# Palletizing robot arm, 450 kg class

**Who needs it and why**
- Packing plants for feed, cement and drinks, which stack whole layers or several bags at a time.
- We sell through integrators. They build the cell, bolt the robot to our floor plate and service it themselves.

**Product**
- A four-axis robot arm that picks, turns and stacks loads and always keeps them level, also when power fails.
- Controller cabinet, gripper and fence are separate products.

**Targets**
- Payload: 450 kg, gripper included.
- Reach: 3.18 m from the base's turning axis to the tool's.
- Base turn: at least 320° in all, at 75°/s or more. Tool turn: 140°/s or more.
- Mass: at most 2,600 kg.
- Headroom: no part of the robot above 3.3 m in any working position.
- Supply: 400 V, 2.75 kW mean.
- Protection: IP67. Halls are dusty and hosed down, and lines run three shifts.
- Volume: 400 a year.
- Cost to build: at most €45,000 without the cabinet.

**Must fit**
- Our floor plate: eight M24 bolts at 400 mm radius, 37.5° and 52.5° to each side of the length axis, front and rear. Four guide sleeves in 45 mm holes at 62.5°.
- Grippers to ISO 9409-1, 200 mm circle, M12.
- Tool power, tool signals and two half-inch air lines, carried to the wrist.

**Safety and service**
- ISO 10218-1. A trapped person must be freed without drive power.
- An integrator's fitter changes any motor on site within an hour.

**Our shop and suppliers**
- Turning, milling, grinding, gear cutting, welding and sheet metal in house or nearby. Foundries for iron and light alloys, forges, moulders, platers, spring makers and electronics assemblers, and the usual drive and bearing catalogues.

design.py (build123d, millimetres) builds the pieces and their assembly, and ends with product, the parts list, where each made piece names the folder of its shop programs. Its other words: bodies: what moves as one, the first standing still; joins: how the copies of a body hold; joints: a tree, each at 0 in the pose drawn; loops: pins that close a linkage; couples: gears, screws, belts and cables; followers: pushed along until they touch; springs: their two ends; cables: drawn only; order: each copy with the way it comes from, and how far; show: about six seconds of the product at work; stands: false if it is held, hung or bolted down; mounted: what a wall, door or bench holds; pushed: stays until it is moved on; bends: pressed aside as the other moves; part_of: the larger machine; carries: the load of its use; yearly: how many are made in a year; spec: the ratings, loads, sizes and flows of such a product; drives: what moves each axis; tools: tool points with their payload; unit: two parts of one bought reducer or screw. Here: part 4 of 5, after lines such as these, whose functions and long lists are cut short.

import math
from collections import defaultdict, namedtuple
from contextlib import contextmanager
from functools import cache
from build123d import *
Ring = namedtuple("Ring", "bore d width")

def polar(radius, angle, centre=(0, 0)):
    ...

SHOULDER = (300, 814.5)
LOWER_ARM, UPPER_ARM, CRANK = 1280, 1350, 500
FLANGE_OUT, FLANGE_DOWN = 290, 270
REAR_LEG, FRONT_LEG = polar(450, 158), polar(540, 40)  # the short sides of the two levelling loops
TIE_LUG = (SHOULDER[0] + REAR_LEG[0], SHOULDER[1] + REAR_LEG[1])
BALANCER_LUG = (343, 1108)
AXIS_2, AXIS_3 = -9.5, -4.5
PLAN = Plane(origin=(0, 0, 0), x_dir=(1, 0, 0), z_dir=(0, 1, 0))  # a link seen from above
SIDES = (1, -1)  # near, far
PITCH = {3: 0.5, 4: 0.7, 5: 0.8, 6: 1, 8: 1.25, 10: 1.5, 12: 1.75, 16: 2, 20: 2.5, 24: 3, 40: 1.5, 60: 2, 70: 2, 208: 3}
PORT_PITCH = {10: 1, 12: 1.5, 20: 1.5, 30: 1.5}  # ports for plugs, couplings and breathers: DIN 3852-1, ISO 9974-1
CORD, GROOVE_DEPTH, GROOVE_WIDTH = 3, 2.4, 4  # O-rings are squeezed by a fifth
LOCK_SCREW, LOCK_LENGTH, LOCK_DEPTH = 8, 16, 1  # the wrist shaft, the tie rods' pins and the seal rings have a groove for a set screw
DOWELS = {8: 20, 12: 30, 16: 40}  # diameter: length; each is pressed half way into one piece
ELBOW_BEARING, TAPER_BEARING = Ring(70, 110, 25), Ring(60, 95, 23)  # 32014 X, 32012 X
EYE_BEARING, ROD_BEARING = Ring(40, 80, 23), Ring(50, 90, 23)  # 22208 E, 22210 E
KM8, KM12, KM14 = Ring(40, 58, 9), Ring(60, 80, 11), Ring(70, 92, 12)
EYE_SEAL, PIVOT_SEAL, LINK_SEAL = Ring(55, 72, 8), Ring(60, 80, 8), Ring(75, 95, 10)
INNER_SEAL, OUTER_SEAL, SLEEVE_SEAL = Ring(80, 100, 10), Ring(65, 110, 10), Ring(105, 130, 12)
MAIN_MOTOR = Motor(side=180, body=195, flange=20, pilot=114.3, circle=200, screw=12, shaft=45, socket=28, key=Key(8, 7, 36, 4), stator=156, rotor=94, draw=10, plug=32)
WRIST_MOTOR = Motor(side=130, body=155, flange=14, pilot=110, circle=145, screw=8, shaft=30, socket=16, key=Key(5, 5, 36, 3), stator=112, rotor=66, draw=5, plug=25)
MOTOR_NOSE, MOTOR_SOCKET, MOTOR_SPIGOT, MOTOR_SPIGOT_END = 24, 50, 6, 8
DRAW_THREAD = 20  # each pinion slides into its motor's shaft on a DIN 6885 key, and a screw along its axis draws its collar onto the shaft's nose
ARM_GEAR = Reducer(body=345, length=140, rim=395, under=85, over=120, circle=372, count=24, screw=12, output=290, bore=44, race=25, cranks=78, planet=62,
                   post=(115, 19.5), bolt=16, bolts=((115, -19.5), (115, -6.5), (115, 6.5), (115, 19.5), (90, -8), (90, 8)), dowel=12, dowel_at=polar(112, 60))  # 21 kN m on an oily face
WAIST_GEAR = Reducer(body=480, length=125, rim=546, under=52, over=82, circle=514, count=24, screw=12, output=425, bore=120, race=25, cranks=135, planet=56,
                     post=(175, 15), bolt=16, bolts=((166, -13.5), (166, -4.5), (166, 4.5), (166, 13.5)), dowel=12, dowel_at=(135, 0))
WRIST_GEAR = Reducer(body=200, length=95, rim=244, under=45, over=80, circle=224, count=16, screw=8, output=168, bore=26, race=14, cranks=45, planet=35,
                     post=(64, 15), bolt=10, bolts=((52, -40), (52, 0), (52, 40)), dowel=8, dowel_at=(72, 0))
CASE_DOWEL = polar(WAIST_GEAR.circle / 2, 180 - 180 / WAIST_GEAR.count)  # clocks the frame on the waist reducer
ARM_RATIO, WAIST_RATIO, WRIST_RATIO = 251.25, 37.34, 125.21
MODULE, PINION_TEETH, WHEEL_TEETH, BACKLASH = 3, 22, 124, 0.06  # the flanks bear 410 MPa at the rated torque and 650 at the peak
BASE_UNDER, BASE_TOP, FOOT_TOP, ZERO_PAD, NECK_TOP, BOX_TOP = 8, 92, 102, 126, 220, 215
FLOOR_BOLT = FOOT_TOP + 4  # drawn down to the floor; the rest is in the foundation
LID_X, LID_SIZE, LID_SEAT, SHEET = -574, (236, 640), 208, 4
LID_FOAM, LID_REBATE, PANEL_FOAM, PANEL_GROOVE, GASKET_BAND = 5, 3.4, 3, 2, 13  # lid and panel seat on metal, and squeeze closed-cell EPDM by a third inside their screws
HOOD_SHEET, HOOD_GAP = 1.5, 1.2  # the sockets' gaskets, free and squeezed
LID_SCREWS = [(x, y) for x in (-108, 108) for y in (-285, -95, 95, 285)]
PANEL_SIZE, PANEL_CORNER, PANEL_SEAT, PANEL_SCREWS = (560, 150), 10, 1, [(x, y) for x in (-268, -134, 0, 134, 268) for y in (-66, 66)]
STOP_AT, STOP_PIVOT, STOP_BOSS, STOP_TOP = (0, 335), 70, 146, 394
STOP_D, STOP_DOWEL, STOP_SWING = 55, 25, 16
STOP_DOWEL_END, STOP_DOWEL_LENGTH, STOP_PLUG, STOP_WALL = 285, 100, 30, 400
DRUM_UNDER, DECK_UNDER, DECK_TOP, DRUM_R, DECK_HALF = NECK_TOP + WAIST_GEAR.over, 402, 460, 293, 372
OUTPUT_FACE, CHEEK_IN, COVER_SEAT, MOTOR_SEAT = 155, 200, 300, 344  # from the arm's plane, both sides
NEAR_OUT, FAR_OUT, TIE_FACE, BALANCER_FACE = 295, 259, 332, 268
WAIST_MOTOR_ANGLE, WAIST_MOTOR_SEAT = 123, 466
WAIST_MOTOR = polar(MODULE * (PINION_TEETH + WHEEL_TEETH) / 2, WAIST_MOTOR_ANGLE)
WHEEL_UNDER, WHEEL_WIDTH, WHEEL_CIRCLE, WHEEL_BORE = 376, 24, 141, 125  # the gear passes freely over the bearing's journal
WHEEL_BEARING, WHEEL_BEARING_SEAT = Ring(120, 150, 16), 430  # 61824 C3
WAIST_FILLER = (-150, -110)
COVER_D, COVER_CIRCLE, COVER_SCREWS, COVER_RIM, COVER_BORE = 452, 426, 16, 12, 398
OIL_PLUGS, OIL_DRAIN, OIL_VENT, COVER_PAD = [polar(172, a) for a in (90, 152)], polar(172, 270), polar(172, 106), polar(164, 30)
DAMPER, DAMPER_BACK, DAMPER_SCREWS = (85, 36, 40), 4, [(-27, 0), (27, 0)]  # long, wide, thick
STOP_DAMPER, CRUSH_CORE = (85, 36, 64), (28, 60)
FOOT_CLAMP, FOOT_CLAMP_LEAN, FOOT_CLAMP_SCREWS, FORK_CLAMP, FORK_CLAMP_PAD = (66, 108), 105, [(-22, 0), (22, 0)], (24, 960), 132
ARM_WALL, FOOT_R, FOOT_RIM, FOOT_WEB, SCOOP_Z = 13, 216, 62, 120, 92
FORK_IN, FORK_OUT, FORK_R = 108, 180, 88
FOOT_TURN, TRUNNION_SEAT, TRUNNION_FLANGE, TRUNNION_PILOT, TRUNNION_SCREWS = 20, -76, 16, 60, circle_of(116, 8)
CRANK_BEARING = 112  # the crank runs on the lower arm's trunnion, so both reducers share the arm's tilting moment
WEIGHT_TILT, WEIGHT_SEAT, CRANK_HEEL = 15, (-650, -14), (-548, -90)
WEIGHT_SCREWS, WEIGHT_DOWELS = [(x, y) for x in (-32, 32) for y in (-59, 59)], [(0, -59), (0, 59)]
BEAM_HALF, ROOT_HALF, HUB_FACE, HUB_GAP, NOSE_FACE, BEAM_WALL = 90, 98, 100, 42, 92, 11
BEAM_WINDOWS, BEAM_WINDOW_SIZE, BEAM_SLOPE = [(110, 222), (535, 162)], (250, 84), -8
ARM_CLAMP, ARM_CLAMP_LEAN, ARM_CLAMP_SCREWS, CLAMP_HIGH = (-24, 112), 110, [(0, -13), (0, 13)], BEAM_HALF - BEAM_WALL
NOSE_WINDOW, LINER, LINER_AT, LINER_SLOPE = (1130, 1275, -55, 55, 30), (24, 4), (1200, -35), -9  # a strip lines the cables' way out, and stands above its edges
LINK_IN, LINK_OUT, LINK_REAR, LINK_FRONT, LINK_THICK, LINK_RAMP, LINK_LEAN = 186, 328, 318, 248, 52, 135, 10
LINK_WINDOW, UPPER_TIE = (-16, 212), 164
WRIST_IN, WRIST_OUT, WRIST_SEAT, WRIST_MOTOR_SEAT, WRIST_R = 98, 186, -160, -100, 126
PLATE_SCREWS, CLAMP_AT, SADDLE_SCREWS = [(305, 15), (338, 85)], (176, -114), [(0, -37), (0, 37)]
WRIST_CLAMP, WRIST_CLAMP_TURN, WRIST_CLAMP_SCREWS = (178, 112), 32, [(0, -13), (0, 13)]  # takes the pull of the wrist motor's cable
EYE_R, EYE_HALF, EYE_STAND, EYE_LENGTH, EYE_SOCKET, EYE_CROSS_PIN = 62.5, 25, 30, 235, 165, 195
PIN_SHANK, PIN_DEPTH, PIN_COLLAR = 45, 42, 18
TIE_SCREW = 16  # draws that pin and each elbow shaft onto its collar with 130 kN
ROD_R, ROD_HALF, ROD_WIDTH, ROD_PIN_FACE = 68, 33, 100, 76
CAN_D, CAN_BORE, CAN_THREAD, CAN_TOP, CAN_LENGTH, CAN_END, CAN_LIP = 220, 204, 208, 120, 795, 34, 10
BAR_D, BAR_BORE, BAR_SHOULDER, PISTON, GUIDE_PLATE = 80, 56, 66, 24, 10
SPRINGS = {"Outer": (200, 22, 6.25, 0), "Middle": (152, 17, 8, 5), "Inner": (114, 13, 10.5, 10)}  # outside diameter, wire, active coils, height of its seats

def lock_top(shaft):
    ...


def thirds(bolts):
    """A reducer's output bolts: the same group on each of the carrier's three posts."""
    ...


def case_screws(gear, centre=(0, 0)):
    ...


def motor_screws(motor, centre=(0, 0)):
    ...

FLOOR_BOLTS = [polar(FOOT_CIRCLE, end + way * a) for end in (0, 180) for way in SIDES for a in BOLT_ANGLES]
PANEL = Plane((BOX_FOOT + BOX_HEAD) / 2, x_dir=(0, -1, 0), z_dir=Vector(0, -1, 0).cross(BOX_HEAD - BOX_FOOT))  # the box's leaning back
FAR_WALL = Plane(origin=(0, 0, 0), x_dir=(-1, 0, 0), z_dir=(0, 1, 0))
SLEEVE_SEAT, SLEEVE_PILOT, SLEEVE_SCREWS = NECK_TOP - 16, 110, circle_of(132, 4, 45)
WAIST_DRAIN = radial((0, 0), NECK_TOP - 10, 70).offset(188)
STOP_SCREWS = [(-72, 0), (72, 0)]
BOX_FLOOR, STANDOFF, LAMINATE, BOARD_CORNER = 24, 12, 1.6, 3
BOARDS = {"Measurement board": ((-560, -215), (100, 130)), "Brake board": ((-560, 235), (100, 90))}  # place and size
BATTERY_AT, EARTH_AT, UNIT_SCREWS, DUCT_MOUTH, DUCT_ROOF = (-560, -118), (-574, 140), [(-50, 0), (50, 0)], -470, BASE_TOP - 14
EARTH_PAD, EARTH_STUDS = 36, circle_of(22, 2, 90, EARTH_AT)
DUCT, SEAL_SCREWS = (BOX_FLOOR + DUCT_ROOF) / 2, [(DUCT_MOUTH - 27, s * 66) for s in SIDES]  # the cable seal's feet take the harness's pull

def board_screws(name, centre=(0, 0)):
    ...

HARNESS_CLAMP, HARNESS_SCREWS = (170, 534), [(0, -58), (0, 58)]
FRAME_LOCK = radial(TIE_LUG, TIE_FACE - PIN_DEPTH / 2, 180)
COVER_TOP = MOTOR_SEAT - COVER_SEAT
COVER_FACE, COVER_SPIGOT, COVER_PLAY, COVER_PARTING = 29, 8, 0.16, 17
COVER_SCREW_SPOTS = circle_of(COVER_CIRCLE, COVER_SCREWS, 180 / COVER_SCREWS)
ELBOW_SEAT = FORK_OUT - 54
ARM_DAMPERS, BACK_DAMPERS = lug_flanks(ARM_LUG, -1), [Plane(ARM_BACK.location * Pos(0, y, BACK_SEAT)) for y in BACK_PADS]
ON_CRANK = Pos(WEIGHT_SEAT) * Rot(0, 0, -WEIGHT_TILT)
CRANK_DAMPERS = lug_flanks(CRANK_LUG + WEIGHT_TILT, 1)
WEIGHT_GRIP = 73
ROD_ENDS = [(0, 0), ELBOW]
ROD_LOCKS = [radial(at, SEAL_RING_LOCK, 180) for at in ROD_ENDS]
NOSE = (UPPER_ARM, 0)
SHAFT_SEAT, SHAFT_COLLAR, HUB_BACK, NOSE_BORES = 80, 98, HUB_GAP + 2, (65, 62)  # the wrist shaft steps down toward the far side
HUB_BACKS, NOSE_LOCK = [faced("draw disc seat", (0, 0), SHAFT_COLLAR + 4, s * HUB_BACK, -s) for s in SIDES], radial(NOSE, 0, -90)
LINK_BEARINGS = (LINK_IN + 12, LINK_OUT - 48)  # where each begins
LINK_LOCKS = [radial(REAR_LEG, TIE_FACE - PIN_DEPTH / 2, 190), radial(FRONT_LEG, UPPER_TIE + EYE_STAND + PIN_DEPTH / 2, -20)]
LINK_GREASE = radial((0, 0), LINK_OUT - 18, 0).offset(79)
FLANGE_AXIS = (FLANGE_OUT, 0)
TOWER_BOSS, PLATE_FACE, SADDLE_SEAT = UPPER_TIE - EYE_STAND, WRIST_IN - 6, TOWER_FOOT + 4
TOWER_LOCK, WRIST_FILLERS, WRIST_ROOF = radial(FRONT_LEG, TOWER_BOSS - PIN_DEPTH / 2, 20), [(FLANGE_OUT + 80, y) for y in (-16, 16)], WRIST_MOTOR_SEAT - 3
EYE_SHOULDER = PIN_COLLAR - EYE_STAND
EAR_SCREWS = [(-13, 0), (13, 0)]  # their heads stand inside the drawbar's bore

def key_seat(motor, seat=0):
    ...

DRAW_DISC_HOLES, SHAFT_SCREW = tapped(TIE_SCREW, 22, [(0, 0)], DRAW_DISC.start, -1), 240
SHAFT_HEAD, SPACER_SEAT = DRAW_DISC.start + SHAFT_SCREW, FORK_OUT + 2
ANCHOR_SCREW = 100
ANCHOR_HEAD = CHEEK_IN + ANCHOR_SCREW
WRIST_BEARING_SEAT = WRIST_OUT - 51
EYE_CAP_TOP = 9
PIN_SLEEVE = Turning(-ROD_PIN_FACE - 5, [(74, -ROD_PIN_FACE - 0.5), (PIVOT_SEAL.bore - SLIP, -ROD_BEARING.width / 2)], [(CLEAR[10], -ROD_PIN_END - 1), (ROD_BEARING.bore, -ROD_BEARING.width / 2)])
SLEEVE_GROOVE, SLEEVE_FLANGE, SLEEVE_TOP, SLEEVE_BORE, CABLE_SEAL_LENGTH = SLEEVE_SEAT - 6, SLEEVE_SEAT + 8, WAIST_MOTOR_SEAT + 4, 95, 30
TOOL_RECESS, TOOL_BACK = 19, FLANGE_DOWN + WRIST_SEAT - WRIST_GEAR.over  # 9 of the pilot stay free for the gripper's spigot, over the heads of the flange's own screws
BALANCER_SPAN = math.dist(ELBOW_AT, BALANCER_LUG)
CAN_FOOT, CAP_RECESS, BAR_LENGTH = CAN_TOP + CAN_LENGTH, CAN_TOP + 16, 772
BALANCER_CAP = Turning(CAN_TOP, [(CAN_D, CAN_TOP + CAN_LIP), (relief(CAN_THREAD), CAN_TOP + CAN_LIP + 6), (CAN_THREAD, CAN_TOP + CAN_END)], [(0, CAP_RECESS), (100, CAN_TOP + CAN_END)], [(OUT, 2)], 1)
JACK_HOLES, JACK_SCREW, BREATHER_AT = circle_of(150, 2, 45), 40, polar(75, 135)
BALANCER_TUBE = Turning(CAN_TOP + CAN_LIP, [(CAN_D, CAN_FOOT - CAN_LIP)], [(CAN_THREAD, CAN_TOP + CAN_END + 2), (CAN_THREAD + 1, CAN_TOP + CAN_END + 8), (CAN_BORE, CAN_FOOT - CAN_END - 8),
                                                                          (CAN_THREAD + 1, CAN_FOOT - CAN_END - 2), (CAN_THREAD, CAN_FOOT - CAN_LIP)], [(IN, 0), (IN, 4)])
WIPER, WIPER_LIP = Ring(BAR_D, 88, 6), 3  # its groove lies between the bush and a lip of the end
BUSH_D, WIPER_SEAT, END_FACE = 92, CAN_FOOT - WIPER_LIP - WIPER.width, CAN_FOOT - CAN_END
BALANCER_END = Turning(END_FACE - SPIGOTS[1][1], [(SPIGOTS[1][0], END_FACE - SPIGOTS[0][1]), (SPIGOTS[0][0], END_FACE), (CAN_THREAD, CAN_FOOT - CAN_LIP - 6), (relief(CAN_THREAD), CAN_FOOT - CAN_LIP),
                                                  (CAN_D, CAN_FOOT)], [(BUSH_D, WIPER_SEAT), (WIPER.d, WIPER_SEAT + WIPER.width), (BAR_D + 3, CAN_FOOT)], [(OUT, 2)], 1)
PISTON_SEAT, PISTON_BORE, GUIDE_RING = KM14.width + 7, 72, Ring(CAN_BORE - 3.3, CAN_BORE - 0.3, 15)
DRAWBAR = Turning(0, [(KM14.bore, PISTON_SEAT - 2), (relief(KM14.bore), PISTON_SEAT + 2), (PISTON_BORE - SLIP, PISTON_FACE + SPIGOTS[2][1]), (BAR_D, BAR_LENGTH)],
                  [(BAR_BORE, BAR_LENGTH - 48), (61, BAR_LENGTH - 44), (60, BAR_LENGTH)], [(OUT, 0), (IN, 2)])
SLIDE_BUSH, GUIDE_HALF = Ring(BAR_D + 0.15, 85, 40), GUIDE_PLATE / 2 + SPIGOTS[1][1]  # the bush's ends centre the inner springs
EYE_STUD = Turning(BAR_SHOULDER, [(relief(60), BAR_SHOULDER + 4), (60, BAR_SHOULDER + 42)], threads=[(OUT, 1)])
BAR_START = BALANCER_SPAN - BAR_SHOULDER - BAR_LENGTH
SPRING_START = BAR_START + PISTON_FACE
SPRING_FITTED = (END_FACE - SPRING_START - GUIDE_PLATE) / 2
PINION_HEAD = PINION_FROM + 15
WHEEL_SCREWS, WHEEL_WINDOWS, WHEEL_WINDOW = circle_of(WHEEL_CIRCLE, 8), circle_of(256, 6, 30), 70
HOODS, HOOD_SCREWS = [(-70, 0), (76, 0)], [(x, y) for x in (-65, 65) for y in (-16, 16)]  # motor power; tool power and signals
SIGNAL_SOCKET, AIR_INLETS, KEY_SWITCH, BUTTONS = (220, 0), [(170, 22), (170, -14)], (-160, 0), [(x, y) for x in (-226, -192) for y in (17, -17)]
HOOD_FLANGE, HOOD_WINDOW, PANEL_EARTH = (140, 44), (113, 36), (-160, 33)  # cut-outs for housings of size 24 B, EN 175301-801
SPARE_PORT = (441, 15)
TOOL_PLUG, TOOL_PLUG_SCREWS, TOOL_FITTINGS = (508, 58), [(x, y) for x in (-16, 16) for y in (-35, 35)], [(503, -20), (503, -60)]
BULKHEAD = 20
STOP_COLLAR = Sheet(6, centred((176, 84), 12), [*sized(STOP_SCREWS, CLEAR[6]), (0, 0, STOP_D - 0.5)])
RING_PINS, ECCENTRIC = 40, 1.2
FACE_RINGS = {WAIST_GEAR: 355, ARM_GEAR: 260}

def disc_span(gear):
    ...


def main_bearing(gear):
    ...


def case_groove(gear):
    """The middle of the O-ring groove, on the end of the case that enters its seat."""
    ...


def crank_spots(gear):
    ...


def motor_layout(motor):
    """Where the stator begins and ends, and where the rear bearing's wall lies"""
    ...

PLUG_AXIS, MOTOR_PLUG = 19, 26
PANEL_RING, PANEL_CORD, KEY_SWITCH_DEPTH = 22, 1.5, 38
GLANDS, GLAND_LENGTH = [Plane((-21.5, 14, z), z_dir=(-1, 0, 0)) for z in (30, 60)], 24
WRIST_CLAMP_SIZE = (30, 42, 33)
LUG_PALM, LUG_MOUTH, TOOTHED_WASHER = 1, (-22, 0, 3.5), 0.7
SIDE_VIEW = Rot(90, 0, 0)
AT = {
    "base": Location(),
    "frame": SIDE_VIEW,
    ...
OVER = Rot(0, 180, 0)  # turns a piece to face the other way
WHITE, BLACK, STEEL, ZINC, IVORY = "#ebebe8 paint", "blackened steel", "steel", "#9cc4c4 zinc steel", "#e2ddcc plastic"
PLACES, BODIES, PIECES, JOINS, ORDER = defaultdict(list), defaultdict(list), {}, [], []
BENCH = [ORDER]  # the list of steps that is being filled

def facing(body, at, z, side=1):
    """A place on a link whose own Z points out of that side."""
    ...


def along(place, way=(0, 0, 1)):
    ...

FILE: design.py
def copies(name, body, *places):
    names = [f"{name}-{len(PLACES[name]) + k + 1}" for k in range(len(places))]
    PLACES[name] += places
    BODIES[body] += names
    return names


def step(names, way=None, travel=0):
    BENCH[-1].append({"put": names, **({"from": way, "travel": travel} if way else {})})


def fit(name, body, place, travel=0, way=(0, 0, 1), pressed=None):
    """Puts one copy in from its own way."""
    names = copies(name, body, place)
    step(names, travel and along(place, way), travel)
    if pressed:
        JOINS.append([names[0], pressed, "press"])
    return names[0]


@contextmanager
def aside(group, way, travel):
    """What is fitted inside is built on the bench, and goes in as one."""
    BENCH.append([])
    yield
    steps = BENCH.pop()
    BENCH[-1].append({"group": group, "steps": steps})
    step(["@" + group], way, travel)


def buy(name, what, finish=None, grams=None, material=None, threads=()):
    given = {"bought": what, "finish": finish, "grams": grams, "material": material, "threads": list(threads)}
    PIECES[name] = {key: value for key, value in given.items() if value}
    return name


def thread(male, d, z0, z1, at=(0, 0), pitch=None):
    return {"male": male, "d": d, "pitch": pitch or PITCH[d], "from": [*at, z0], "to": [*at, z1]}


def port_thread(d, length):
    return [thread(True, d, 0, -length, pitch=PORT_PITCH[d])]


SCREWS = {  # size, length, finish; grade 12.9 in the joints. Screws, set screws and the balancer's threads go in with a locker that also seals the thread.
    "Waist carrier screw": (16, 150, BLACK), "Arm carrier screw": (16, 170, BLACK), "Trunnion screw": (12, 40, WHITE), "Case screw": (12, 55, BLACK), "Waist case screw": (12, 50, WHITE),
    "Motor screw": (12, 35, WHITE), "Cover screw": (8, 25, WHITE), "Centre gear screw": (8, 40, BLACK), "Weight screw": (16, 110, WHITE), "Ear screw": (16, 45, BLACK),
    "Wrist case screw": (8, 50, BLACK), "Flange screw": (10, 30, STEEL), "Plate screw": (8, 16, STEEL), "Small screw": (6, 16, BLACK), "Saddle screw": (6, 12, STEEL), "Board screw": (4, 10, STEEL),
    "Arm pinion screw": (MAIN_MOTOR.draw, 90, BLACK), "Waist pinion screw": (MAIN_MOTOR.draw, 120, BLACK), "Wrist pinion screw": (WRIST_MOTOR.draw, 80, BLACK),
    "Fork clamp screw": (6, 65, WHITE), "Wrist clamp screw": (6, 45, STEEL),
    "Earth screw": (6, 16, "brass"), "Hood screw": (4, 10, STEEL), "Shaft screw": (TIE_SCREW, SHAFT_SCREW, BLACK), "Balancer pin screw": (TIE_SCREW, ANCHOR_SCREW, BLACK),
}


def screws(name, body, place, points, travel=0):
    size, length, finish = SCREWS[name]
    step(copies(buy(name, f"ISO4762 M{size}x{length}", finish), body, *[place * Pos(at) for at in points]), along(place), travel or length + 5)


BEARINGS = {ELBOW_BEARING: ("Elbow bearing", "taper roller bearing 32014 X", 840), TAPER_BEARING: ("Pivot bearing", "taper roller bearing 32012 X", 590),
            EYE_BEARING: ("Eye bearing", "spherical roller bearing 22208 E", 530), ROD_BEARING: ("Rod bearing", "spherical roller bearing 22210 E", 630),
            WHEEL_BEARING: ("Centre gear bearing", "ball bearing 61824 C3", 520)}
SEALS = {EYE_SEAL: "Eye seal", PIVOT_SEAL: "Pivot seal", LINK_SEAL: "Link seal", INNER_SEAL: "Inner seal", OUTER_SEAL: "Outer seal", SLEEVE_SEAL: "Sleeve seal"}
NUTS = {KM8: "Eye nut", KM12: "Pivot nut", KM14: "Elbow nut"}


def bearing(size, place, shaft, housing, way=1, slides=None):
    """shaft and housing: the body and the copy that carry each ring; slides: the one of them to which its ring isn't pressed."""
    name, what, grams = BEARINGS[size]
    rings = [copies(buy(f"{name} {ring} ring", what, STEEL, grams / 2), body, place)[0] for ring, (body, _) in (("inner", shaft), ("outer", housing))]
    step(rings, along(place, (0, 0, way)), 220)
    JOINS.extend([ring, seat[1], "press"] for ring, seat in zip(rings, (shaft, housing)) if seat != slides)


def lip_seal(size, place, housing, way=1):
    name = buy(SEALS[size], "shaft seal {} x {} x {} NBR".format(*size), "black rubber", material="rubber NBR")
    fit(name, housing[0], place, 240, (0, 0, way), housing[1])


def lock_nut(size, place, body, way=1):
    name = buy(NUTS[size], f"self-locking shaft nut KM{size.bore // 5}, M{size.bore} x {PITCH[size.bore]}", STEEL, threads=[thread(False, size.bore, 0, size.width)])
    fit(name, body, place, 200, (0, 0, way))


O_RINGS = {"Waist case O ring": 475, "Arm case O ring": 340, "Wrist case O ring": 195, "Cover O ring": 397.5, "Motor O ring": 109, "Wrist motor O ring": 105, "Sleeve O ring": 105,
           "Waist face O ring": FACE_RINGS[WAIST_GEAR], "Arm face O ring": FACE_RINGS[ARM_GEAR]}


def o_ring(name, body, place, way=1):
    fit(buy(name, f"ORING {O_RINGS[name]}x{CORD}"), body, place, 120, (0, 0, way))


def set_screw(body, plane, shaft):
    fit(buy("Set screw", f"ISO4026 M{LOCK_SCREW}x{LOCK_LENGTH}", BLACK), body, AT[body] * plane.location * Pos(0, 0, lock_top(shaft)), 60)


def eye_pin(body, casting, at, z, side, lock):
    pin = fit("Eye pin", body, facing(body, at, z, side), 60, pressed=casting)
    set_screw(body, lock, PIN_SHANK)
    return pin


def dowel(name, d, body, place, casting):
    """Pressed half way into a face whose outside is place's +Z."""
    fit(buy(name, f"ISO2338 {d}x{DOWELS[d]}"), body, place * Pos(0, 0, -DOWELS[d] / 2), DOWELS[d], pressed=casting)


def dampers(size, body, link, faces):
    what = "polyurethane block buffer {} x {} x {}, 95 Shore A, on a steel back".format(*size)
    for place in [link * face.location for face in faces]:
        if size == STOP_DAMPER:
            with aside(f"stop damper {len(PLACES['Crush core']) + 1}", along(place), 20):
                block = fit(buy("Stop damper", "hollow " + what, IVORY, 250), body, place)
                fit("Crush core", body, place, size[2], (0, 0, -1), block)
        else:
            fit(buy("Damper", what, IVORY, 215), body, place, 20)
        screws("Small screw", body, place * Pos(0, 0, DAMPER_BACK), DAMPER_SCREWS, size[2] + 15)


def arm_clamp():
    return buy("Arm clamp", "split cable clamp block with brass inserts, five ways", "black plastic", 130, threads=[thread(False, 6, 0, 15, at) for at in ARM_CLAMP_SCREWS])


def grease_plug(body, place):
    fit(buy("Grease plug", "ISO4026 M8x8", BLACK), body, place, 12)


def taper_plug(body, place):
    fit(buy("Taper plug", "taper sealing plug DIN 906, M10 x 1", WHITE, 4, threads=port_thread(10, 10)), body, place, 15)


REDUCER_GRAMS = {  # case, carrier, main bearing's outer and inner ring, seal, crankshaft, disc
    "Waist": (27000, 67000, 1400, 3000, 110, 1500, 13800), "Arm": (22400, 35000, 1100, 2200, 80, 2300, 9500), "Wrist": (6900, 6700, 190, 360, 25, 550, 2400)}


def reducer(name, gear, what, place, case_body, carrier_body, carrier, turn=0, threads=(), extra=()):
    """All parts of one reducer, in one step."""
    # Its crankshafts spin and its discs swing; they are listed with the carrier that holds them
    inner, (low, high), grams = place * Rot(0, 0, turn), disc_span(gear), iter(REDUCER_GRAMS[name])
    part = lambda piece, finish=STEEL, **more: buy(piece, what, finish, next(grams), **more)
    races = [place * Pos(0, 0, z) for z in (gear.race, high + 1)]
    step([*copies(part(f"{name} reducer case", WHITE), case_body, place),
          *copies(part(carrier, WHITE, threads=[thread(False, gear.bolt, 0, 2 * gear.bolt, at) for at in thirds(threads)]), carrier_body, inner),
          *copies(part(f"{name} main bearing outer ring"), case_body, *races), *copies(part(f"{name} main bearing inner ring"), carrier_body, *races),
          *copies(part(f"{name} reducer seal", "black rubber", material="rubber NBR"), case_body, place * Pos(0, 0, 0.9 * gear.race) * OVER),
          *copies(part(f"{name} reducer crankshaft"), carrier_body, *[inner * Pos(at) for at in crank_spots(gear)]),
          *copies(part(f"{name} reducer disc"), carrier_body, inner * Pos(ECCENTRIC, 0, low), inner * Pos(-ECCENTRIC, 0, (low + high) / 2)), *extra])


def reducer_seal(gear):
    return Ring(gear.output - 0.16 * gear.race, main_bearing(gear).d, 0.4 * gear.race)  # the free lip is smaller than the carrier


# The main motors are wound for 1.46 N m an ampere: at 85 degrees a second (3,560 rpm) they induce 314 V, and rated torque gives 7,000 N m at shoulder and elbow.
MOTORS = {MAIN_MOTOR: ("Motor", "AC servo motor 400 V 13 kW in S3 duty, 35 N m at 24 A up to 3600 rpm, 100 N m peak, with oil seal, 24 V brake, resolver and thermistor", 27, 75),
          WRIST_MOTOR: ("Wrist motor", "AC servo motor 400 V 2.9 kW in S3 duty, 8 N m at 5 A up to 3500 rpm, 24 N m peak, with oil seal, 24 V brake, resolver and thermistor", 11, 30)}
MOTOR_COVERS = {"Motor cover": 40, "Waist motor cover": 86, "Wrist motor cover": 40}
DRAW_HEADS = {"Arm pinion screw": ARM_GEAR.length + 1, "Waist pinion screw": PINION_HEAD, "Wrist pinion screw": WRIST_GEAR.length + 1}
PLUGS = {}


def servo(axis, motor, cover, body, place, pinion, draw_screw, seat=0, turn=0):
    """A motor with its keyed pinion, draw screw and O-ring, then its screws and its plug. seat: where the flange lies on the pinion's axis; turn: of the rotor."""
    name, what, kilos, amps = MOTORS[motor]
    part = lambda piece, share, finish=STEEL, **more: buy(piece, what, finish, round(kilos * 10 * share), **more)
    socket = {"male": False, "d": motor.plug, "pitch": 1.5, "from": [0, -motor.side / 2, PLUG_AXIS], "to": [0, 12 - motor.side / 2, PLUG_AXIS]}
    end, shaft, floor = place * Pos(0, 0, motor.body), place * Rot(0, 0, turn), MOTOR_SOCKET - MOTOR_NOSE
    with aside(f"{axis} motor", along(place), 120):
        rotor = copies(part(f"{name} rotor", 21, threads=[thread(False, motor.draw, floor, floor + DRAW_THREAD)]), f"{axis} rotor", shaft)
        step([*copies(part(f"{name} housing", 22, WHITE), body, place), *copies(part(f"{name} stator", 38, "copper"), body, place), *rotor,
              *copies(part(f"{name} bearing", 1), body, place, place * Pos(0, 0, motor_layout(motor)[2])), *copies(part(f"{name} brake", 12, BLACK), body, place),
              *copies(part(f"{name} seal", 0.1, "black rubber", material="rubber FKM"), body, place * Pos(0, 0, -MOTOR_SPIGOT_END)),
              *copies(part(f"{name} resolver", 1), body, end), *copies(part(cover, 4, WHITE, threads=[socket]), body, end)])
        with aside(f"{axis} pinion", along(place, (0, 0, -1)), MOTOR_SOCKET + 5):
            gear = fit(pinion, f"{axis} rotor", shaft * Pos(0, 0, -seat))
            fit(buy(f"{name} key", "parallel key DIN 6885 A {} x {} x {}".format(*motor.key), STEEL), f"{axis} rotor", shaft * key_seat(motor), 10, pressed=gear)
        screws(draw_screw, f"{axis} rotor", shaft * Pos(0, 0, DRAW_HEADS[draw_screw] - seat) * OVER, [(0, 0)], SCREWS[draw_screw][1] + 20)
        o_ring(f"{name} O ring", body, place * Pos(0, 0, GROOVE_WIDTH / 2 - MOTOR_SPIGOT), -1)
    screws("Motor screw" if motor is MAIN_MOTOR else "Cover screw", body, place * Pos(0, 0, motor.flange), motor_screws(motor))
    PLUGS[axis] = end * Pos(0, -motor.side / 2, PLUG_AXIS) * Rot(90, 0, 0)
    fit(buy(f"{name} plug", f"keyed hybrid motor plug M{motor.plug}, 630 V {amps} A", WHITE, 4 * motor.plug, threads=[thread(True, motor.plug, 0, -9, pitch=1.5)]), body, PLUGS[axis], 15)


def bulkhead(name, what, finish, grams, body, place):
    """A fitting through a plate, with its nut behind; in the cable box's panel it lies on an O-ring."""
    buy(name, what, finish, grams, threads=[thread(True, BULKHEAD, 0, -16, pitch=1.5)])
    if body == "base":
        with aside(f"{name.lower()} {len(PLACES[name]) + 1}", along(place), KEY_SWITCH_DEPTH + 5):
            fit(name, body, place)
            fit(buy("Panel O ring", f"ORING {PANEL_RING}x{PANEL_CORD}"), body, place * Pos(0, 0, 0.4 * PANEL_CORD), KEY_SWITCH_DEPTH + 5, (0, 0, -1))
    else:
        fit(name, body, place, 25)
    nut = buy("Bulkhead nut", "lock nut M20 x 1.5", "nickel", 12, threads=[thread(False, BULKHEAD, 0, 5, pitch=1.5)])
    fit(nut, body, place * Pos(0, 0, -SHEET) * OVER, KEY_SWITCH_DEPTH)


def eye_bearing(place, pin, eye):
    """Seal and bearing of an eye whose middle is at place."""
    lip_seal(EYE_SEAL, place * Pos(0, 0, EYE_SHOULDER - 3) * OVER, eye)
    bearing(EYE_BEARING, place * Pos(0, 0, EYE_SHOULDER), pin, eye, slides=pin)  # the nut clamps the inner ring


def close_eye(place, pin, eye):
    lock_nut(KM8, place * Pos(0, 0, EYE_SHOULDER + EYE_BEARING.width), pin[0])
    fit("Eye cap", eye[0], place * Pos(0, 0, EYE_HALF), 20, pressed=eye[1])
    grease_plug(eye[0], place * Pos(0, 0, EYE_HALF + EYE_CAP_TOP))


WAIST_REDUCER = f"hollow cycloidal reducer size 500, ratio {WAIST_RATIO}, with main bearings"
ARM_REDUCER = f"cycloidal reducer size 700, ratio {ARM_RATIO}, with main bearings"
WRIST_REDUCER = f"cycloidal reducer size 160, ratio {WRIST_RATIO}, with main bearings"
ARM_MOTOR_SEAT, WRIST_GEAR_MOTOR_SEAT = MOTOR_SEAT - OUTPUT_FACE, WRIST_MOTOR_SEAT - WRIST_SEAT + WRIST_GEAR.over
PANEL_FACE = PANEL.location * Pos(0, 0, PANEL_SEAT + SHEET)

def build_waist():
    fit("Base", "base", Location())
    fit("Stop pin", "stop pin", Pos(*STOP_AT, STOP_PIVOT), 120)
    pivot = FAR_WALL.location * Pos(0, STOP_PIVOT, STOP_DOWEL_END)
    fit(buy("Stop dowel", f"hardened dowel pin with puller thread ISO 8735, {STOP_DOWEL} x {STOP_DOWEL_LENGTH}", STEEL), "base", pivot, 120, pressed="Base-1")
    keeper = buy("Dowel plug", f"headless screw plug M{STOP_PLUG} x 1.5, parallel thread", WHITE, 55, threads=port_thread(STOP_PLUG, 12))
    fit(keeper, "base", pivot * Pos(0, 0, STOP_DOWEL_LENGTH + 12.5), 20)  # shuts the dowel in
    fit("Stop collar", "base", Pos(*STOP_AT, STOP_BOSS), 220)
    screws("Small screw", "base", Pos(*STOP_AT, STOP_BOSS + STOP_COLLAR.thickness), STOP_SCREWS)
    taper_plug("base", WAIST_DRAIN.location)
    with aside("cable sleeve", [0, 0, 1], 40):
        fit("Cable sleeve", "base", Location())
        o_ring("Sleeve O ring", "base", Pos(0, 0, SLEEVE_GROOVE), -1)
    screws("Small screw", "base", Pos(0, 0, SLEEVE_FLANGE), SLEEVE_SCREWS)
    dowel("Dowel", WAIST_GEAR.dowel, "base", Pos(*WAIST_GEAR.dowel_at, NECK_TOP), "Base-1")
    neck, mesh, face = Pos(0, 0, NECK_TOP), Rot(0, 0, WAIST_MOTOR_ANGLE), WHEEL_UNDER - NECK_TOP
    with aside("waist reducer", [0, 0, 1], 280):
        gear = copies(buy("Waist input gear", WAIST_REDUCER, STEEL, 3400, threads=[thread(False, 8, face, face - 20, at) for at in WHEEL_SCREWS]), "centre gear", neck * mesh)
        reducer("Waist", WAIST_GEAR, WAIST_REDUCER, neck, "frame", "base", "Waist reducer carrier", extra=gear)
        o_ring("Waist case O ring", "frame", neck * Pos(0, 0, case_groove(WAIST_GEAR)))
        o_ring("Waist face O ring", "base", neck * Pos(0, 0, GROOVE_DEPTH / 2), -1)
    screws("Waist carrier screw", "base", neck * Pos(0, 0, WAIST_GEAR.length), thirds(WAIST_GEAR.bolts))
    fit("Centre gear", "centre gear", Pos(0, 0, WHEEL_UNDER) * mesh, 110)
    screws("Centre gear screw", "centre gear", Pos(0, 0, WHEEL_UNDER + WHEEL_WIDTH) * mesh, WHEEL_SCREWS)
    frame = ("frame", "Frame-1")
    bearing(WHEEL_BEARING, Pos(0, 0, WHEEL_BEARING_SEAT - WHEEL_BEARING.width), ("centre gear", gear[0]), frame, slides=frame)
    with aside("frame", [0, 0, 1], 200):
        fit("Frame", "frame", AT["frame"])
        eye_pin("frame", "Frame-1", TIE_LUG, TIE_FACE, 1, FRAME_LOCK)
        fit("Balancer pin", "frame", facing("frame", BALANCER_LUG, 0, -1), 60, pressed="Frame-1")
        screws("Balancer pin screw", "frame", facing("frame", BALANCER_LUG, ANCHOR_HEAD, -1), [(0, 0)], ANCHOR_SCREW + 30)
        dowel("Dowel", WAIST_GEAR.dowel, "frame", Pos(*CASE_DOWEL, DRUM_UNDER) * OVER, "Frame-1")
    for at in case_screws(WAIST_GEAR):
        screws("Waist case screw", "frame", neck * Pos(0, 0, WAIST_GEAR.under) * OVER, [at])
    lip_seal(SLEEVE_SEAL, Pos(0, 0, WAIST_MOTOR_SEAT - 14), frame)
    fit(buy("Oil plug", "screw plug DIN 908, M20 x 1.5, with sealing ring", WHITE, 45, threads=port_thread(20, 12)), "frame", Pos(*WAIST_FILLER, DECK_TOP - 1), 20)
    fit(buy("Harness clamp", "split cable clamp block, seven ways", "black plastic", 190), "frame", Pos(HARNESS_CLAMP[0], 0, DECK_TOP), 20)
    screws("Small screw", "frame", Pos(HARNESS_CLAMP[0], 0, DECK_TOP + 5), HARNESS_SCREWS)


def build_shoulder():
    arm, crank, hub = AT["lower arm"], AT["crank"] * Rot(0, 0, -WEIGHT_TILT), ("crank", "Crank-1")
    outputs = {body: (facing("frame", SHOULDER, OUTPUT_FACE, side), turn) for body, side, turn in (("lower arm", -1, 180 - FOOT_TURN + AXIS_2), ("crank", 1, -AXIS_3))}
    with aside("lower arm and crank", along(arm, (0, 1, 0)), 620):
        fit("Lower arm", "lower arm", arm)
        dampers(STOP_DAMPER, "lower arm", arm, ARM_DAMPERS)
        dampers(DAMPER, "lower arm", arm, BACK_DAMPERS)
        trunnion = ("lower arm", fit("Trunnion", "lower arm", arm, 260))
        screws("Trunnion screw", "lower arm", arm * Pos(0, 0, TRUNNION_SEAT + TRUNNION_FLANGE), TRUNNION_SCREWS, 260)
        foot, fork = arm * Pos(*FOOT_CLAMP, -FOOT_WEB) * Rot(0, 0, FOOT_CLAMP_LEAN), arm * Pos(FORK_CLAMP) * Rot(0, 0, 90)
        fit(buy("Foot clamp", "split cable clamp block with two feet, five ways", "black plastic", 180), "lower arm", foot, 260)
        screws("Small screw", "lower arm", foot * Pos(0, 0, 5), FOOT_CLAMP_SCREWS, 260)
        fit(arm_clamp(), "lower arm", fork * Pos(0, 0, -CLAMP_HIGH), 440, (1, 0, 0))
        screws("Fork clamp screw", "lower arm", fork * Pos(0, 0, -FORK_CLAMP_PAD) * OVER, ARM_CLAMP_SCREWS)
        with aside("crank", along(arm), 60):
            fit("Crank", "crank", crank)
            dampers(STOP_DAMPER, "crank", crank, CRANK_DAMPERS)
            bearing(ROD_BEARING, crank * Pos(0, 0, CRANK_BEARING), trunnion, hub, -1, slides=trunnion)
            lip_seal(LINK_SEAL, crank * Pos(0, 0, CRANK_BEARING - 1 - LINK_SEAL.width), hub, -1)
        for body, (output, turn) in outputs.items():
            dowel("Dowel", ARM_GEAR.dowel, body, output * Rot(0, 0, turn) * Pos(ARM_GEAR.dowel_at), f"{body.capitalize()}-1")
    for body, (output, turn) in outputs.items():
        with aside(f"{body} reducer", along(output), 180):
            reducer("Arm", ARM_GEAR, ARM_REDUCER, output, "frame", body, "Arm reducer carrier", turn)
            o_ring("Arm case O ring", "frame", output * Pos(0, 0, case_groove(ARM_GEAR)), -1)
            o_ring("Arm face O ring", body, output * Pos(0, 0, GROOVE_DEPTH / 2), -1)
        screws("Case screw", "frame", output * Pos(0, 0, ARM_GEAR.over), case_screws(ARM_GEAR))
        screws("Arm carrier screw", body, output * Rot(0, 0, turn) * Pos(0, 0, ARM_GEAR.length), thirds(ARM_GEAR.bolts))
    drain = buy("Drain coupling", "oil quick coupling M20 x 1.5, ISO 9974, with dust cap", "#142a5c plastic", 160, threads=port_thread(20, 12))
    for side, axis in ((-1, "shoulder"), (1, "elbow")):
        cover = facing("frame", SHOULDER, COVER_SEAT, side)
        with aside(f"{axis} cover", along(cover), 60):
            fit("Gear cover", "frame", cover)
            o_ring("Cover O ring", "frame", cover * Pos(0, 0, -1.25), -1)
        screws("Cover screw", "frame", cover * Pos(0, 0, COVER_RIM), COVER_SCREW_SPOTS)
        for at in (*OIL_PLUGS, OIL_DRAIN):
            fit(drain if at is OIL_DRAIN and side > 0 else "Oil plug", "frame", cover * Pos(*at, COVER_FACE - 1), 20)
        taper_plug("frame", cover * Pos(*OIL_VENT, COVER_FACE))
        servo(axis, MAIN_MOTOR, "Motor cover", "frame", cover * Pos(0, 0, COVER_TOP), buy("Arm input gear", ARM_REDUCER, STEEL, 340), "Arm pinion screw", ARM_MOTOR_SEAT)


def pin_rod(body, casting):
    centre = AT[body] * Pos(-CRANK, 0)
    fit("Rod pin", body, centre, 180, pressed=casting)
    fit("Pin sleeve", body, centre, 100, (0, 0, -1))
    fit(buy("Pin screw", "ISO7380 M10x25", WHITE), body, centre * Pos(0, 0, PIN_SLEEVE.start) * OVER, 30)


def build_elbow():
    rod = ("parallel rod", "Parallel rod-1")
    with aside("parallel rod", along(AT["parallel rod"], (0, 1, 0)), 200):
        fit("Parallel rod", rod[0], AT[rod[0]])
        for at, lock, pin in zip(ROD_ENDS, ROD_LOCKS, (("crank", "Rod pin-1"), ("upper arm", "Rod pin-2"))):
            eye = AT[rod[0]] * Pos(at)
            bearing(ROD_BEARING, eye * Pos(0, 0, -ROD_BEARING.width / 2), pin, rod, slides=pin)  # the sleeve clamps the inner ring
            ring = fit("Seal ring", rod[0], eye, 30, pressed=rod[1])
            set_screw(rod[0], lock, ROD_BEARING.d)
            for side, seat in zip(SIDES, (ring, rod[1])):
                lip_seal(PIVOT_SEAL, facing(rod[0], at, ROD_HALF - 10, side), (rod[0], seat))
    pin_rod("crank", "Crank-1")
    deck = Pos(*WAIST_MOTOR, WAIST_MOTOR_SEAT)  # the waist motor would stand in the way of that pin
    servo("waist", MAIN_MOTOR, "Waist motor cover", "frame", deck * Rot(0, 0, 90), "Waist pinion", "Waist pinion screw", turn=WAIST_MOTOR_ANGLE - 90 + 180 / PINION_TEETH)
    beam = AT["upper arm"]
    with aside("upper arm", along(beam, (0, 1, 0)), 260):
        fit("Upper arm", "upper arm", beam)
        for side in SIDES:
            disc = copies("Draw disc", "upper arm", facing("upper arm", (0, 0), 0, side))
            BENCH[-1].append({"put": disc, "path": [along(beam, (0, 0, -side * HUB_BACK)), along(beam, (0, -160, 0))]})
            JOINS.append([*disc, "Upper arm-1", "press"])
        clamp = beam * Pos(ARM_CLAMP) * Rot(0, 0, ARM_CLAMP_LEAN)
        to_window = along(beam, Vector(BEAM_WINDOWS[0]) - Vector(ARM_CLAMP))
        BENCH[-1].append({"put": copies(arm_clamp(), "upper arm", clamp * Pos(0, 0, -CLAMP_HIGH)), "path": [along(beam, (0, 0, 10)), to_window, along(beam, (0, 0, 180))]})
        for at in ARM_CLAMP_SCREWS:
            fit(buy("Clamp screw", "ISO7380 M6x30", WHITE), "upper arm", clamp * Pos(*at, -ROOT_HALF) * OVER, 35)
        liner = buy("Window liner", "polyurethane wear strip {} x {}, from the roll".format(*LINER), IVORY, 50, "TPU")
        JOINS.append([fit(liner, "upper arm", beam, 50, (0, -1, 0)), "Upper arm-1", "glue"])
    fork = ("lower arm", "Lower arm-1")
    for side, name in zip(SIDES, ("Link shaft", "Balancer shaft")):
        axis = facing("upper arm", (0, 0), 0, side)
        shaft = fit(name, "upper arm", axis, 160, pressed="Upper arm-1")
        screws("Shaft screw", "upper arm", axis * Pos(0, 0, SHAFT_HEAD), [(0, 0)], SHAFT_SCREW + 50)
        lip_seal(INNER_SEAL, axis * Pos(0, 0, ELBOW_SEAT - 4) * OVER, fork, -1)
        bearing(ELBOW_BEARING, axis * Pos(0, 0, ELBOW_SEAT), ("upper arm", shaft), fork)
        lock_nut(KM14, axis * Pos(0, 0, ELBOW_SEAT + ELBOW_BEARING.width), "upper arm")
        lip_seal(OUTER_SEAL, axis * Pos(0, 0, FORK_OUT - 1 - OUTER_SEAL.width), fork)
    pin_rod("upper arm", "Upper arm-1")
    seat = AT["crank"] * ON_CRANK
    for at in WEIGHT_DOWELS:
        dowel("Weight dowel", 16, "crank", seat * PLAN.location * Pos(at), "Crank-1")
    weight = copies("Counterweight", "crank", seat)
    filling = copies(buy("Weight filling", "steel shot in epoxy resin, 5.2 kg a litre", WHITE, 95500, "resin"), "crank", seat)
    JOINS.append([*filling, *weight, "glue"])
    ORDER.extend([{"group": "counterweight", "steps": [{"put": weight}, {"put": filling, "in_place": "poured"}]},
                  {"put": ["@counterweight"], "path": [along(seat, (0, 22, 0)), along(seat, (-290, 87, 0))]}])
    screws("Weight screw", "crank", seat * PLAN.location * Pos(0, 0, WEIGHT_GRIP), WEIGHT_SCREWS, 300)


TOOL_FACE = AT["wrist"] * PLAN.location * Pos(*FLANGE_AXIS, -FLANGE_DOWN)
WRIST_PLATE_FACE = AT["wrist"] * Pos(0, 0, PLATE_FACE)
TOOL_HOOD, HOSE_PORTS = WRIST_PLATE_FACE * Pos(TOOL_PLUG), [WRIST_PLATE_FACE * Pos(at) * Rot(0, 0, turn) for at, turn in zip(TOOL_FITTINGS, (35, 30))]
CABLE_STRAP = AT["wrist"] * Pos(374, -152, 160) * Rot(0, 0, 42)
WRIST_CLAMP_SEAT = AT["wrist"] * PLAN.location * Pos(*WRIST_CLAMP, SADDLE_SEAT) * Rot(0, 0, WRIST_CLAMP_TURN) * Rot(180, 0, 0)


def build_wrist():
    housing, output = ("wrist", "Wrist housing-1"), TOOL_FACE * Pos(0, 0, TOOL_BACK)
    with aside("wrist", along(AT["upper arm"], (1, 0, 0)), 200):
        fit("Wrist housing", "wrist", AT["wrist"])
        eye_pin(*housing, FRONT_LEG, TOWER_BOSS, 1, TOWER_LOCK)
        for at in WRIST_FILLERS:  # one to fill and suck out, one to vent
            taper_plug("wrist", AT["wrist"] * PLAN.location * Pos(*at, WRIST_ROOF))
        with aside("wrist reducer", [0, 0, -1], 60):
            reducer("Wrist", WRIST_GEAR, WRIST_REDUCER, output, "wrist", "flange", "Wrist reducer carrier", threads=WRIST_GEAR.bolts)
            o_ring("Wrist case O ring", "wrist", output * Pos(0, 0, case_groove(WRIST_GEAR)))
        screws("Wrist case screw", "wrist", output * Pos(0, 0, WRIST_GEAR.under) * OVER, case_screws(WRIST_GEAR))
        with aside("tool flange", [0, 0, -1], 30):
            dowel("Flange dowel", WRIST_GEAR.dowel, "flange", output * Pos(WRIST_GEAR.dowel_at), fit("Tool flange", "flange", TOOL_FACE))
        screws("Flange screw", "flange", TOOL_FACE * Pos(0, 0, TOOL_RECESS) * Rot(180, 0, 0), thirds(WRIST_GEAR.bolts), 55)
        with aside("wrist plate", along(AT["wrist"], (1, 0, 0)), 200):
            fit("Wrist plate", "wrist", AT["wrist"] * Pos(0, 0, PLATE_FACE - SHEET))
            entries = [{"male": False, "d": BULKHEAD, "pitch": 1.5, "from": list(gland.origin), "to": list(gland.offset(-12).origin)} for gland in GLANDS]
            fit(buy("Tool plug", "keyed panel connector size 6 B with hood, 24 poles, 250 V 10 A", "dark grey paint", 290, threads=entries), "wrist", TOOL_HOOD, 25)
            screws("Hood screw", "wrist", TOOL_HOOD * Pos(0, 0, 4), TOOL_PLUG_SCREWS)
            for gland in GLANDS:
                fit(buy("Cable gland", "cable gland M20 x 1.5", "nickel", 40, threads=[thread(True, BULKHEAD, 0, -8, pitch=1.5)]), "wrist", TOOL_HOOD * gland.location, 12)
            for place in HOSE_PORTS:
                bulkhead("Hose elbow", "bulkhead elbow for 1/2 inch air hose", "brass", 130, "wrist", place)
            bulkhead("Blanking plug", "blanking plug M20 x 1.5", "#c0281e plastic", 7, "wrist", WRIST_PLATE_FACE * Pos(SPARE_PORT))
        screws("Plate screw", "wrist", AT["wrist"] * Pos(0, 0, PLATE_FACE - SHEET) * OVER, [(-x, y) for x, y in PLATE_SCREWS])
        servo("flange", WRIST_MOTOR, "Wrist motor cover", "wrist", output * Pos(0, 0, WRIST_GEAR_MOTOR_SEAT) * Rot(0, 0, 180), buy("Wrist input gear", WRIST_REDUCER, STEEL, 112),
              "Wrist pinion screw", WRIST_GEAR_MOTOR_SEAT)
    axis = AT["upper arm"] * Pos(NOSE)
    shaft = fit("Wrist shaft", "upper arm", axis, 380, pressed="Upper arm-1")
    set_screw("upper arm", NOSE_LOCK, NOSE_BORES[1])
    for side in SIDES:
        seat = facing("wrist", (0, 0), WRIST_BEARING_SEAT, side)
        lip_seal(PIVOT_SEAL, seat * Pos(0, 0, -26) * OVER, housing, -1)
        bearing(TAPER_BEARING, seat, ("upper arm", shaft), housing)
        lock_nut(KM12, seat * Pos(0, 0, TAPER_BEARING.width), "upper arm")
        fit("Wrist cap", "wrist", facing("wrist", (0, 0), WRIST_OUT, side), 20, pressed=housing[1])
    saddle = AT["wrist"] * PLAN.location * Pos(*CLAMP_AT, SADDLE_SEAT) * OVER
    what = "two-hole saddle clamp 52, zinc plated, with slit four-way insert"
    step([*copies(buy("Cable saddle", what, "zinc steel", 60), "wrist", saddle), *copies(buy("Saddle insert", what, "black rubber", 60, "rubber EPDM"), "wrist", saddle)], along(saddle), 20)
    screws("Saddle screw", "wrist", saddle * Pos(0, 0, 2), SADDLE_SCREWS)
    fit(buy("Wrist clamp", "split clamp DIN 3015-1, size 2, for a cable of 14", "black plastic", 30), "wrist", WRIST_CLAMP_SEAT, 20)
    screws("Wrist clamp screw", "wrist", WRIST_CLAMP_SEAT * Pos(0, 0, WRIST_CLAMP_SIZE[2]), WRIST_CLAMP_SCREWS)
    ORDER.append({"put": copies(buy("Cable strap", "hook-and-loop cable strap 20 wide", "black fabric", 4, "fabric"), "wrist", CABLE_STRAP), "in_place": "wound"})


def tie_rod(body, tube_name, length, turned_over, pins):
    """Two eyes bonded and pinned on a tube; gives each eye's place, pin and copy."""
    tube_copy = fit(tube_name, body, AT[body])
    places = (AT[body] * Rot(180 * turned_over, 0, 0), AT[body] * Pos(length, 0) * Rot(0, 0, 180))
    ends = []
    for place, pin in zip(places, pins):
        eye = fit("Rod eye", body, place, 90, (-1, 0, 0))
        JOINS.append([eye, tube_copy, "glue"])
        fit(buy("Cross pin", "ISO2338 10x70"), body, place * Pos(EYE_CROSS_PIN, 0, -35), 80, pressed=eye)
        ends.append((place, pin, (body, eye)))
        eye_bearing(*ends[-1])
    return ends


def build_linkage():
    link, shaft, near = ("link", "Link-1"), ("upper arm", "Link shaft-1"), along(SIDE_VIEW)
    fit("Link spacer", "upper arm", AT["upper arm"], 160)
    with aside("link", near, 160):
        fit("Link", "link", AT["link"])
        bearing(TAPER_BEARING, AT["link"] * Pos(0, 0, LINK_BEARINGS[0] + TAPER_BEARING.width) * OVER, shaft, link)
        lip_seal(LINK_SEAL, AT["link"] * Pos(0, 0, LINK_BEARINGS[0] - 1) * OVER, link)
        grease_plug("link", AT["link"] * LINK_GREASE.location)
        rear = eye_pin(*link, REAR_LEG, TIE_FACE, 1, LINK_LOCKS[0])
        front = eye_pin(*link, FRONT_LEG, -UPPER_TIE - EYE_STAND, -1, LINK_LOCKS[1])
        with aside("upper tie rod", along(SIDE_VIEW * OVER), 70):
            upper = tie_rod("upper tie rod", "Upper tie tube", UPPER_ARM, True, (("link", front), ("wrist", "Eye pin-2")))
        close_eye(*upper[0])
    close_eye(*upper[1])
    bearing(TAPER_BEARING, AT["link"] * Pos(0, 0, LINK_BEARINGS[1]), shaft, link)
    lock_nut(KM12, AT["link"] * Pos(0, 0, LINK_BEARINGS[1] + TAPER_BEARING.width), "upper arm")
    fit("Link cap", "link", AT["link"] * Pos(0, 0, LINK_OUT), 20, pressed=link[1])
    with aside("lower tie rod", near, 70):
        lower = tie_rod("lower tie rod", "Lower tie tube", LOWER_ARM, False, (("frame", "Eye pin-1"), ("link", rear)))
    for end in lower:
        close_eye(*end)


CAN_AXIS = AT["balancer"] * Plane.YZ.location
SPRING_SEATS = (SPRING_START, SPRING_START + SPRING_FITTED + GUIDE_PLATE)


def build_balancer():
    back = (0, 0, -1)
    bar = CAN_AXIS * Pos(0, 0, BAR_START)
    ends = [(AT["balancer"], ("upper arm", "Balancer shaft-1"), ("balancer", "Balancer ear-1")),
            (AT["balancer"] * Pos(BALANCER_SPAN, 0) * Rot(0, 0, 180), ("frame", "Balancer pin-1"), ("drawbar", "Balancer eye-1"))]
    with aside("balancer", along(AT["balancer"]), 240):
        fit("Drawbar", "drawbar", bar)
        fit("Balancer piston", "drawbar", bar, 50, back)
        lock_nut(KM14, bar * Pos(0, 0, PISTON_SEAT) * OVER, "drawbar")
        ring = buy("Guide ring", f"piston guide strip {GUIDE_RING.width} x 1.5, bronze-filled PTFE", "#6b5a3c plastic", 44, "PTFE")
        PIECES[ring]["flexible"] = True  # cut from the roll and wrapped into the piston's groove
        BENCH[-1].append({"put": copies(ring, "drawbar", bar * Pos(0, 0, PISTON_SEAT + PISTON / 2)), "in_place": "wound"})
        for seat in SPRING_SEATS:
            if seat > SPRING_START:
                middle = CAN_AXIS * Pos(0, 0, seat - GUIDE_PLATE / 2)
                with aside("spring guide", along(CAN_AXIS), 460):
                    guide = fit("Spring guide", "spring guide", middle)
                    fit(buy("Slide bush", f"wrapped bronze bush {BAR_D} x {SLIDE_BUSH.d} x {SLIDE_BUSH.width}", "bronze", 220), "spring guide", middle, 50, pressed=guide)
            for name in reversed(SPRINGS):  # each spring lies between two bodies, and is listed with the guide
                fit(f"{name} spring", "spring guide", CAN_AXIS * Pos(0, 0, seat + SPRINGS[name][3]), 780)
        fit("Balancer tube", "balancer", CAN_AXIS, 800, back)
        with aside("balancer end", along(CAN_AXIS), 80):
            end = fit("Balancer end", "balancer", CAN_AXIS)
            wiper = buy("Rod wiper", "double-lip rod wiper {} x {} x {}, polyurethane, 1 m/s".format(*WIPER), "black rubber", 9, "TPU")
            fit(wiper, "balancer", CAN_AXIS * Pos(0, 0, WIPER_SEAT), 50, back)
            fit("Guide bush", "balancer", CAN_AXIS, 40, back, end)
        # The free springs hold the piston 133 out of the tube. A pull rod is screwed through the bush into the drawbar's M60 thread, and a hollow ram on the end draws
        # the packs in by 186 (12.5 kN). It holds them while the cap goes on and the jack screws are run down on the piston; then the eye takes its place.
        with aside("balancer head", along(CAN_AXIS, back), 60):
            fit("Balancer cap", "balancer", CAN_AXIS)
            fit("Balancer ear", "balancer", AT["balancer"], 10, (-1, 0, 0))
            screws("Ear screw", "balancer", CAN_AXIS * Pos(0, 0, CAP_RECESS), EAR_SCREWS)
            breather = buy("Breather", "membrane breather plug M12 x 1.5, IP67", WHITE, 12, threads=port_thread(12, 10))
            fit(breather, "balancer", CAN_AXIS * Pos(*BREATHER_AT, CAN_TOP) * OVER, 20)
        for at in JACK_HOLES:
            fit(buy("Jack screw", f"ISO4026 M12x{JACK_SCREW}", WHITE), "balancer", CAN_AXIS * Pos(*at, CAN_TOP) * OVER, JACK_SCREW + 5)
        fit("Balancer eye", "drawbar", ends[1][0], 60, (-1, 0, 0))
        for end in ends:
            eye_bearing(*end)
    for end in ends:
        close_eye(*end)


EARTH_LUGS = [*[Pos(*at, EARTH_PAD) for at in EARTH_STUDS], PANEL_FACE * Pos(*PANEL_EARTH, -SHEET) * Rot(180, 0, 0)]


def earth_terminal(place, travel):
    fit(buy("Earth lug", "ring terminal M6 for 6 mm2", "brass", 3), "base", place, travel)
    fit(buy("Toothed washer", "toothed lock washer DIN 6798 A 6.4", "zinc steel", 0.4), "base", place * Pos(0, 0, LUG_PALM), travel)
    fit(buy("Earth nut", "ISO4032 M6", "brass"), "base", place * Pos(0, 0, LUG_PALM + TOOTHED_WASHER), travel)

def build_cable_box():
    floor = Pos(0, 0, BOX_FLOOR)
    seal = copies(buy("Cable seal", "split rubber cable transit block with two feet, eight ways", "black rubber", 310, "rubber EPDM"), "base", Plane.YZ.location * Pos(0, DUCT, DUCT_MOUTH))
    ORDER.append({"put": seal, "path": [[-CABLE_SEAL_LENGTH, 0, 0], [-30, 0, 10], [0, 0, 220]]})
    screws("Board screw", "base", floor * Pos(0, 0, 3), SEAL_SCREWS, 200)
    post = buy("Standoff", "hexagon standoff M4 x 12, male and female", "brass", 4, threads=[thread(True, 4, 0, -7), thread(False, 4, STANDOFF, STANDOFF - 9)])
    for name, (centre, _) in BOARDS.items():
        step(copies(post, "base", *[floor * Pos(at) for at in board_screws(name, centre)]), [0, 0, 1], 200)
        fit(name, "base", floor * Pos(*centre, STANDOFF), 200)
        screws("Board screw", "base", floor * Pos(*centre, STANDOFF + LAMINATE), board_screws(name), 200)
    fit(buy("Battery", "lithium primary battery pack 3.6 V 17 Ah with protection and plug", "black plastic", 150), "base", floor * Pos(BATTERY_AT), 200)
    screws("Board screw", "base", floor * Pos(*BATTERY_AT, 3), UNIT_SCREWS, 200)
    for place in EARTH_LUGS[:2]:
        fit(buy("Earth stud", "ISO4026 M6x25", "zinc steel"), "base", place * Pos(0, 0, 13), 220)
        earth_terminal(place, 220)
    with aside("connector panel", along(PANEL_FACE), 60):
        panel = fit("Connector panel", "base", PANEL.location * Pos(0, 0, PANEL_SEAT))
        JOINS.append([fit("Panel gasket", "base", PANEL.location * Pos(0, 0, PANEL_SEAT + PANEL_GROOVE) * OVER, 20), panel, "glue"])  # both foams are self-adhesive on their backs
        screws("Earth screw", "base", PANEL_FACE, [PANEL_EARTH])
        earth_terminal(EARTH_LUGS[2], 20)
        for at in HOODS:
            fit("Socket gasket", "base", PANEL_FACE * Pos(at), 10)
            fit(buy("Hood socket", "keyed modular panel connector size 24 B, 22 poles, 690 V 70 A", "grey paint", 340), "base", PANEL_FACE * Pos(*at, HOOD_GAP), 40)
            screws("Hood screw", "base", PANEL_FACE * Pos(*at, HOOD_GAP + 4), HOOD_SCREWS)
        bulkhead("Key switch", "sealed key switch M20, 24 V 6 A, key free only when off", "nickel", 45, "base", PANEL_FACE * Pos(KEY_SWITCH))
        bulkhead("Signal socket", "keyed round panel connector, 12 poles, 60 V 3 A", "nickel", 50, "base", PANEL_FACE * Pos(SIGNAL_SOCKET))
        for at in AIR_INLETS:
            bulkhead("Air inlet", "bulkhead union for 1/2 inch air hose", "brass", 90, "base", PANEL_FACE * Pos(at))
        for at in BUTTONS:
            fit(buy("Brake release button", "sealed push button switch M12 with guard collar and panel seal, 24 V 5 A", "black plastic", 8, threads=[thread(True, 12, 0, -12, pitch=1)]), "base", PANEL_FACE * Pos(at), 30)
            fit(buy("Button nut", "panel nut M12 x 1", "nickel", threads=[thread(False, 12, 0, 3, pitch=1)]), "base", PANEL_FACE * Pos(*at, -SHEET) * OVER, 30)
    screws("Small screw", "base", PANEL_FACE, PANEL_SCREWS)
    JOINS.append([fit("Lid gasket", "base", Pos(LID_X, 0, LID_SEAT - LID_REBATE), 20), "Base-1", "glue"])
    fit("Lid", "base", Pos(LID_X, 0, LID_SEAT), 20)
    screws("Small screw", "base", Pos(LID_X, 0, LID_SEAT + SHEET), LID_SCREWS)
    bolt = buy("Floor bolt", "foundation screw M24, grade 8.8", BLACK, 480, threads=[thread(True, 24, 30 - FLOOR_BOLT, -FLOOR_BOLT)])
    PIECES[bolt]["hosted"] = True
    for at in FLOOR_BOLTS:
        fit(buy("Floor washer", "ISO7089 M24", BLACK), "base", Pos(*at, FOOT_TOP), 20)
        fit(bolt, "base", Pos(*at, FOOT_TOP + 4), FLOOR_BOLT + 10)


def planned_threads(turning, on=Plane.XY):
    """The threads by which made pieces screw together."""
    threads = []
    for way, k in turning.threads:
        steps = turning.outside if way > 0 else turning.inside
        ends = [list(on.from_local_coords((0, 0, z))) for z in (steps[k - 1][1] if k else turning.start, steps[k][1])]
        threads.append({"male": way > 0, "d": steps[k][0], "pitch": PITCH[steps[k][0]], "from": ends[0], "to": ends[1]})
    return threads


IRON, LIGHT_ALLOY, SHAFT_STEEL, C45, S355 = "ductile iron", "aluminium A356", "alloy steel 42CrMo4", "steel C45", "structural steel S355"
# The foundry heat-treats the light alloy to T6 and relieves the iron's stresses; neither has a step of its own
MADE = {  # material, finish, threads
    "Base": (IRON, WHITE), "Frame": (IRON, WHITE), "Gear cover": (IRON, WHITE), "Lower arm": (IRON, WHITE), "Crank": (IRON, WHITE), "Counterweight": ("cast iron", WHITE),
    "Parallel rod": (IRON, WHITE), "Upper arm": (IRON, WHITE), "Link": (LIGHT_ALLOY, WHITE), "Wrist housing": (LIGHT_ALLOY, WHITE), "Rod eye": (IRON, WHITE),
    "Lower tie tube": (S355, WHITE), "Upper tie tube": (S355, WHITE),
    "Link shaft": (SHAFT_STEEL, STEEL), "Balancer shaft": (SHAFT_STEEL, WHITE),
    "Wrist shaft": (SHAFT_STEEL, STEEL), "Eye pin": (SHAFT_STEEL, STEEL), "Rod pin": (SHAFT_STEEL, WHITE), "Pin sleeve": (C45, WHITE), "Seal ring": (C45, WHITE),
    "Eye cap": (C45, WHITE), "Wrist cap": (C45, WHITE), "Link cap": (C45, WHITE), "Cable sleeve": (S355, "zinc steel"), "Tool flange": (C45, BLACK), "Stop pin": (SHAFT_STEEL, WHITE),
    "Waist pinion": (SHAFT_STEEL, STEEL), "Centre gear": (SHAFT_STEEL, STEEL),
    "Balancer ear": (IRON, WHITE), "Balancer eye": (IRON, WHITE, planned_threads(EYE_STUD, on=Plane.YZ)),
    "Balancer cap": (C45, WHITE, planned_threads(BALANCER_CAP)), "Balancer tube": (S355, WHITE, planned_threads(BALANCER_TUBE)),
    "Balancer end": (C45, WHITE, planned_threads(BALANCER_END)), "Drawbar": (C45, "chrome", planned_threads(DRAWBAR)),
    "Guide bush": ("phosphor bronze", "bronze"), "Balancer piston": (IRON, STEEL), "Spring guide": (C45, STEEL),
    "Outer spring": ("spring steel", BLACK), "Middle spring": ("spring steel", BLACK), "Inner spring": ("spring steel", BLACK),
    "Lid": ("steel DC01", ZINC), "Connector panel": ("steel DC01", ZINC), "Wrist plate": ("steel DC01", ZINC),
    "Lid gasket": ("foam", "black rubber"), "Panel gasket": ("foam", "black rubber"), "Stop collar": ("rubber NBR", "black rubber"),
    "Measurement board": ("FR4", "green plastic"), "Brake board": ("FR4", "green plastic"), "Socket gasket": ("rubber NBR", "black rubber"),
    "Draw disc": (SHAFT_STEEL, "zinc steel"), "Link spacer": (C45, STEEL), "Balancer pin": (SHAFT_STEEL, STEEL), "Trunnion": (C45, WHITE),
    "Crush core": ("aluminium 1050-H14", "aluminium"),
}
for piece, (material, finish, *threads) in MADE.items():
    PIECES[piece] = {"folder": piece.lower().replace(" ", "_"), "material": material, "finish": finish, **({"threads": threads[0]} if threads else {})}
for build in (build_waist, build_shoulder, build_elbow, build_wrist, build_linkage, build_balancer, build_cable_box):
    build()


# ================================================================ cables: each point is a body and a place whose X runs along the cable
def way(body, x, y, z, heading, outward=0):
    """A point in a link's side view; heading is measured from forward to up, outward toward the near side."""
    return body, (SIDE_VIEW if body == "base" else AT[body]) * Pos(x, y, z) * Rot(0, 0, heading) * Rot(0, -outward, 0)


def clamped(body, at, heading):
    """Both faces of a clamp block."""
    return [way(body, *polar(run, heading, at), 0, heading) for run in (-14, 14)]


def into(body, place):
    return body, place * Rot(0, 90, 0)
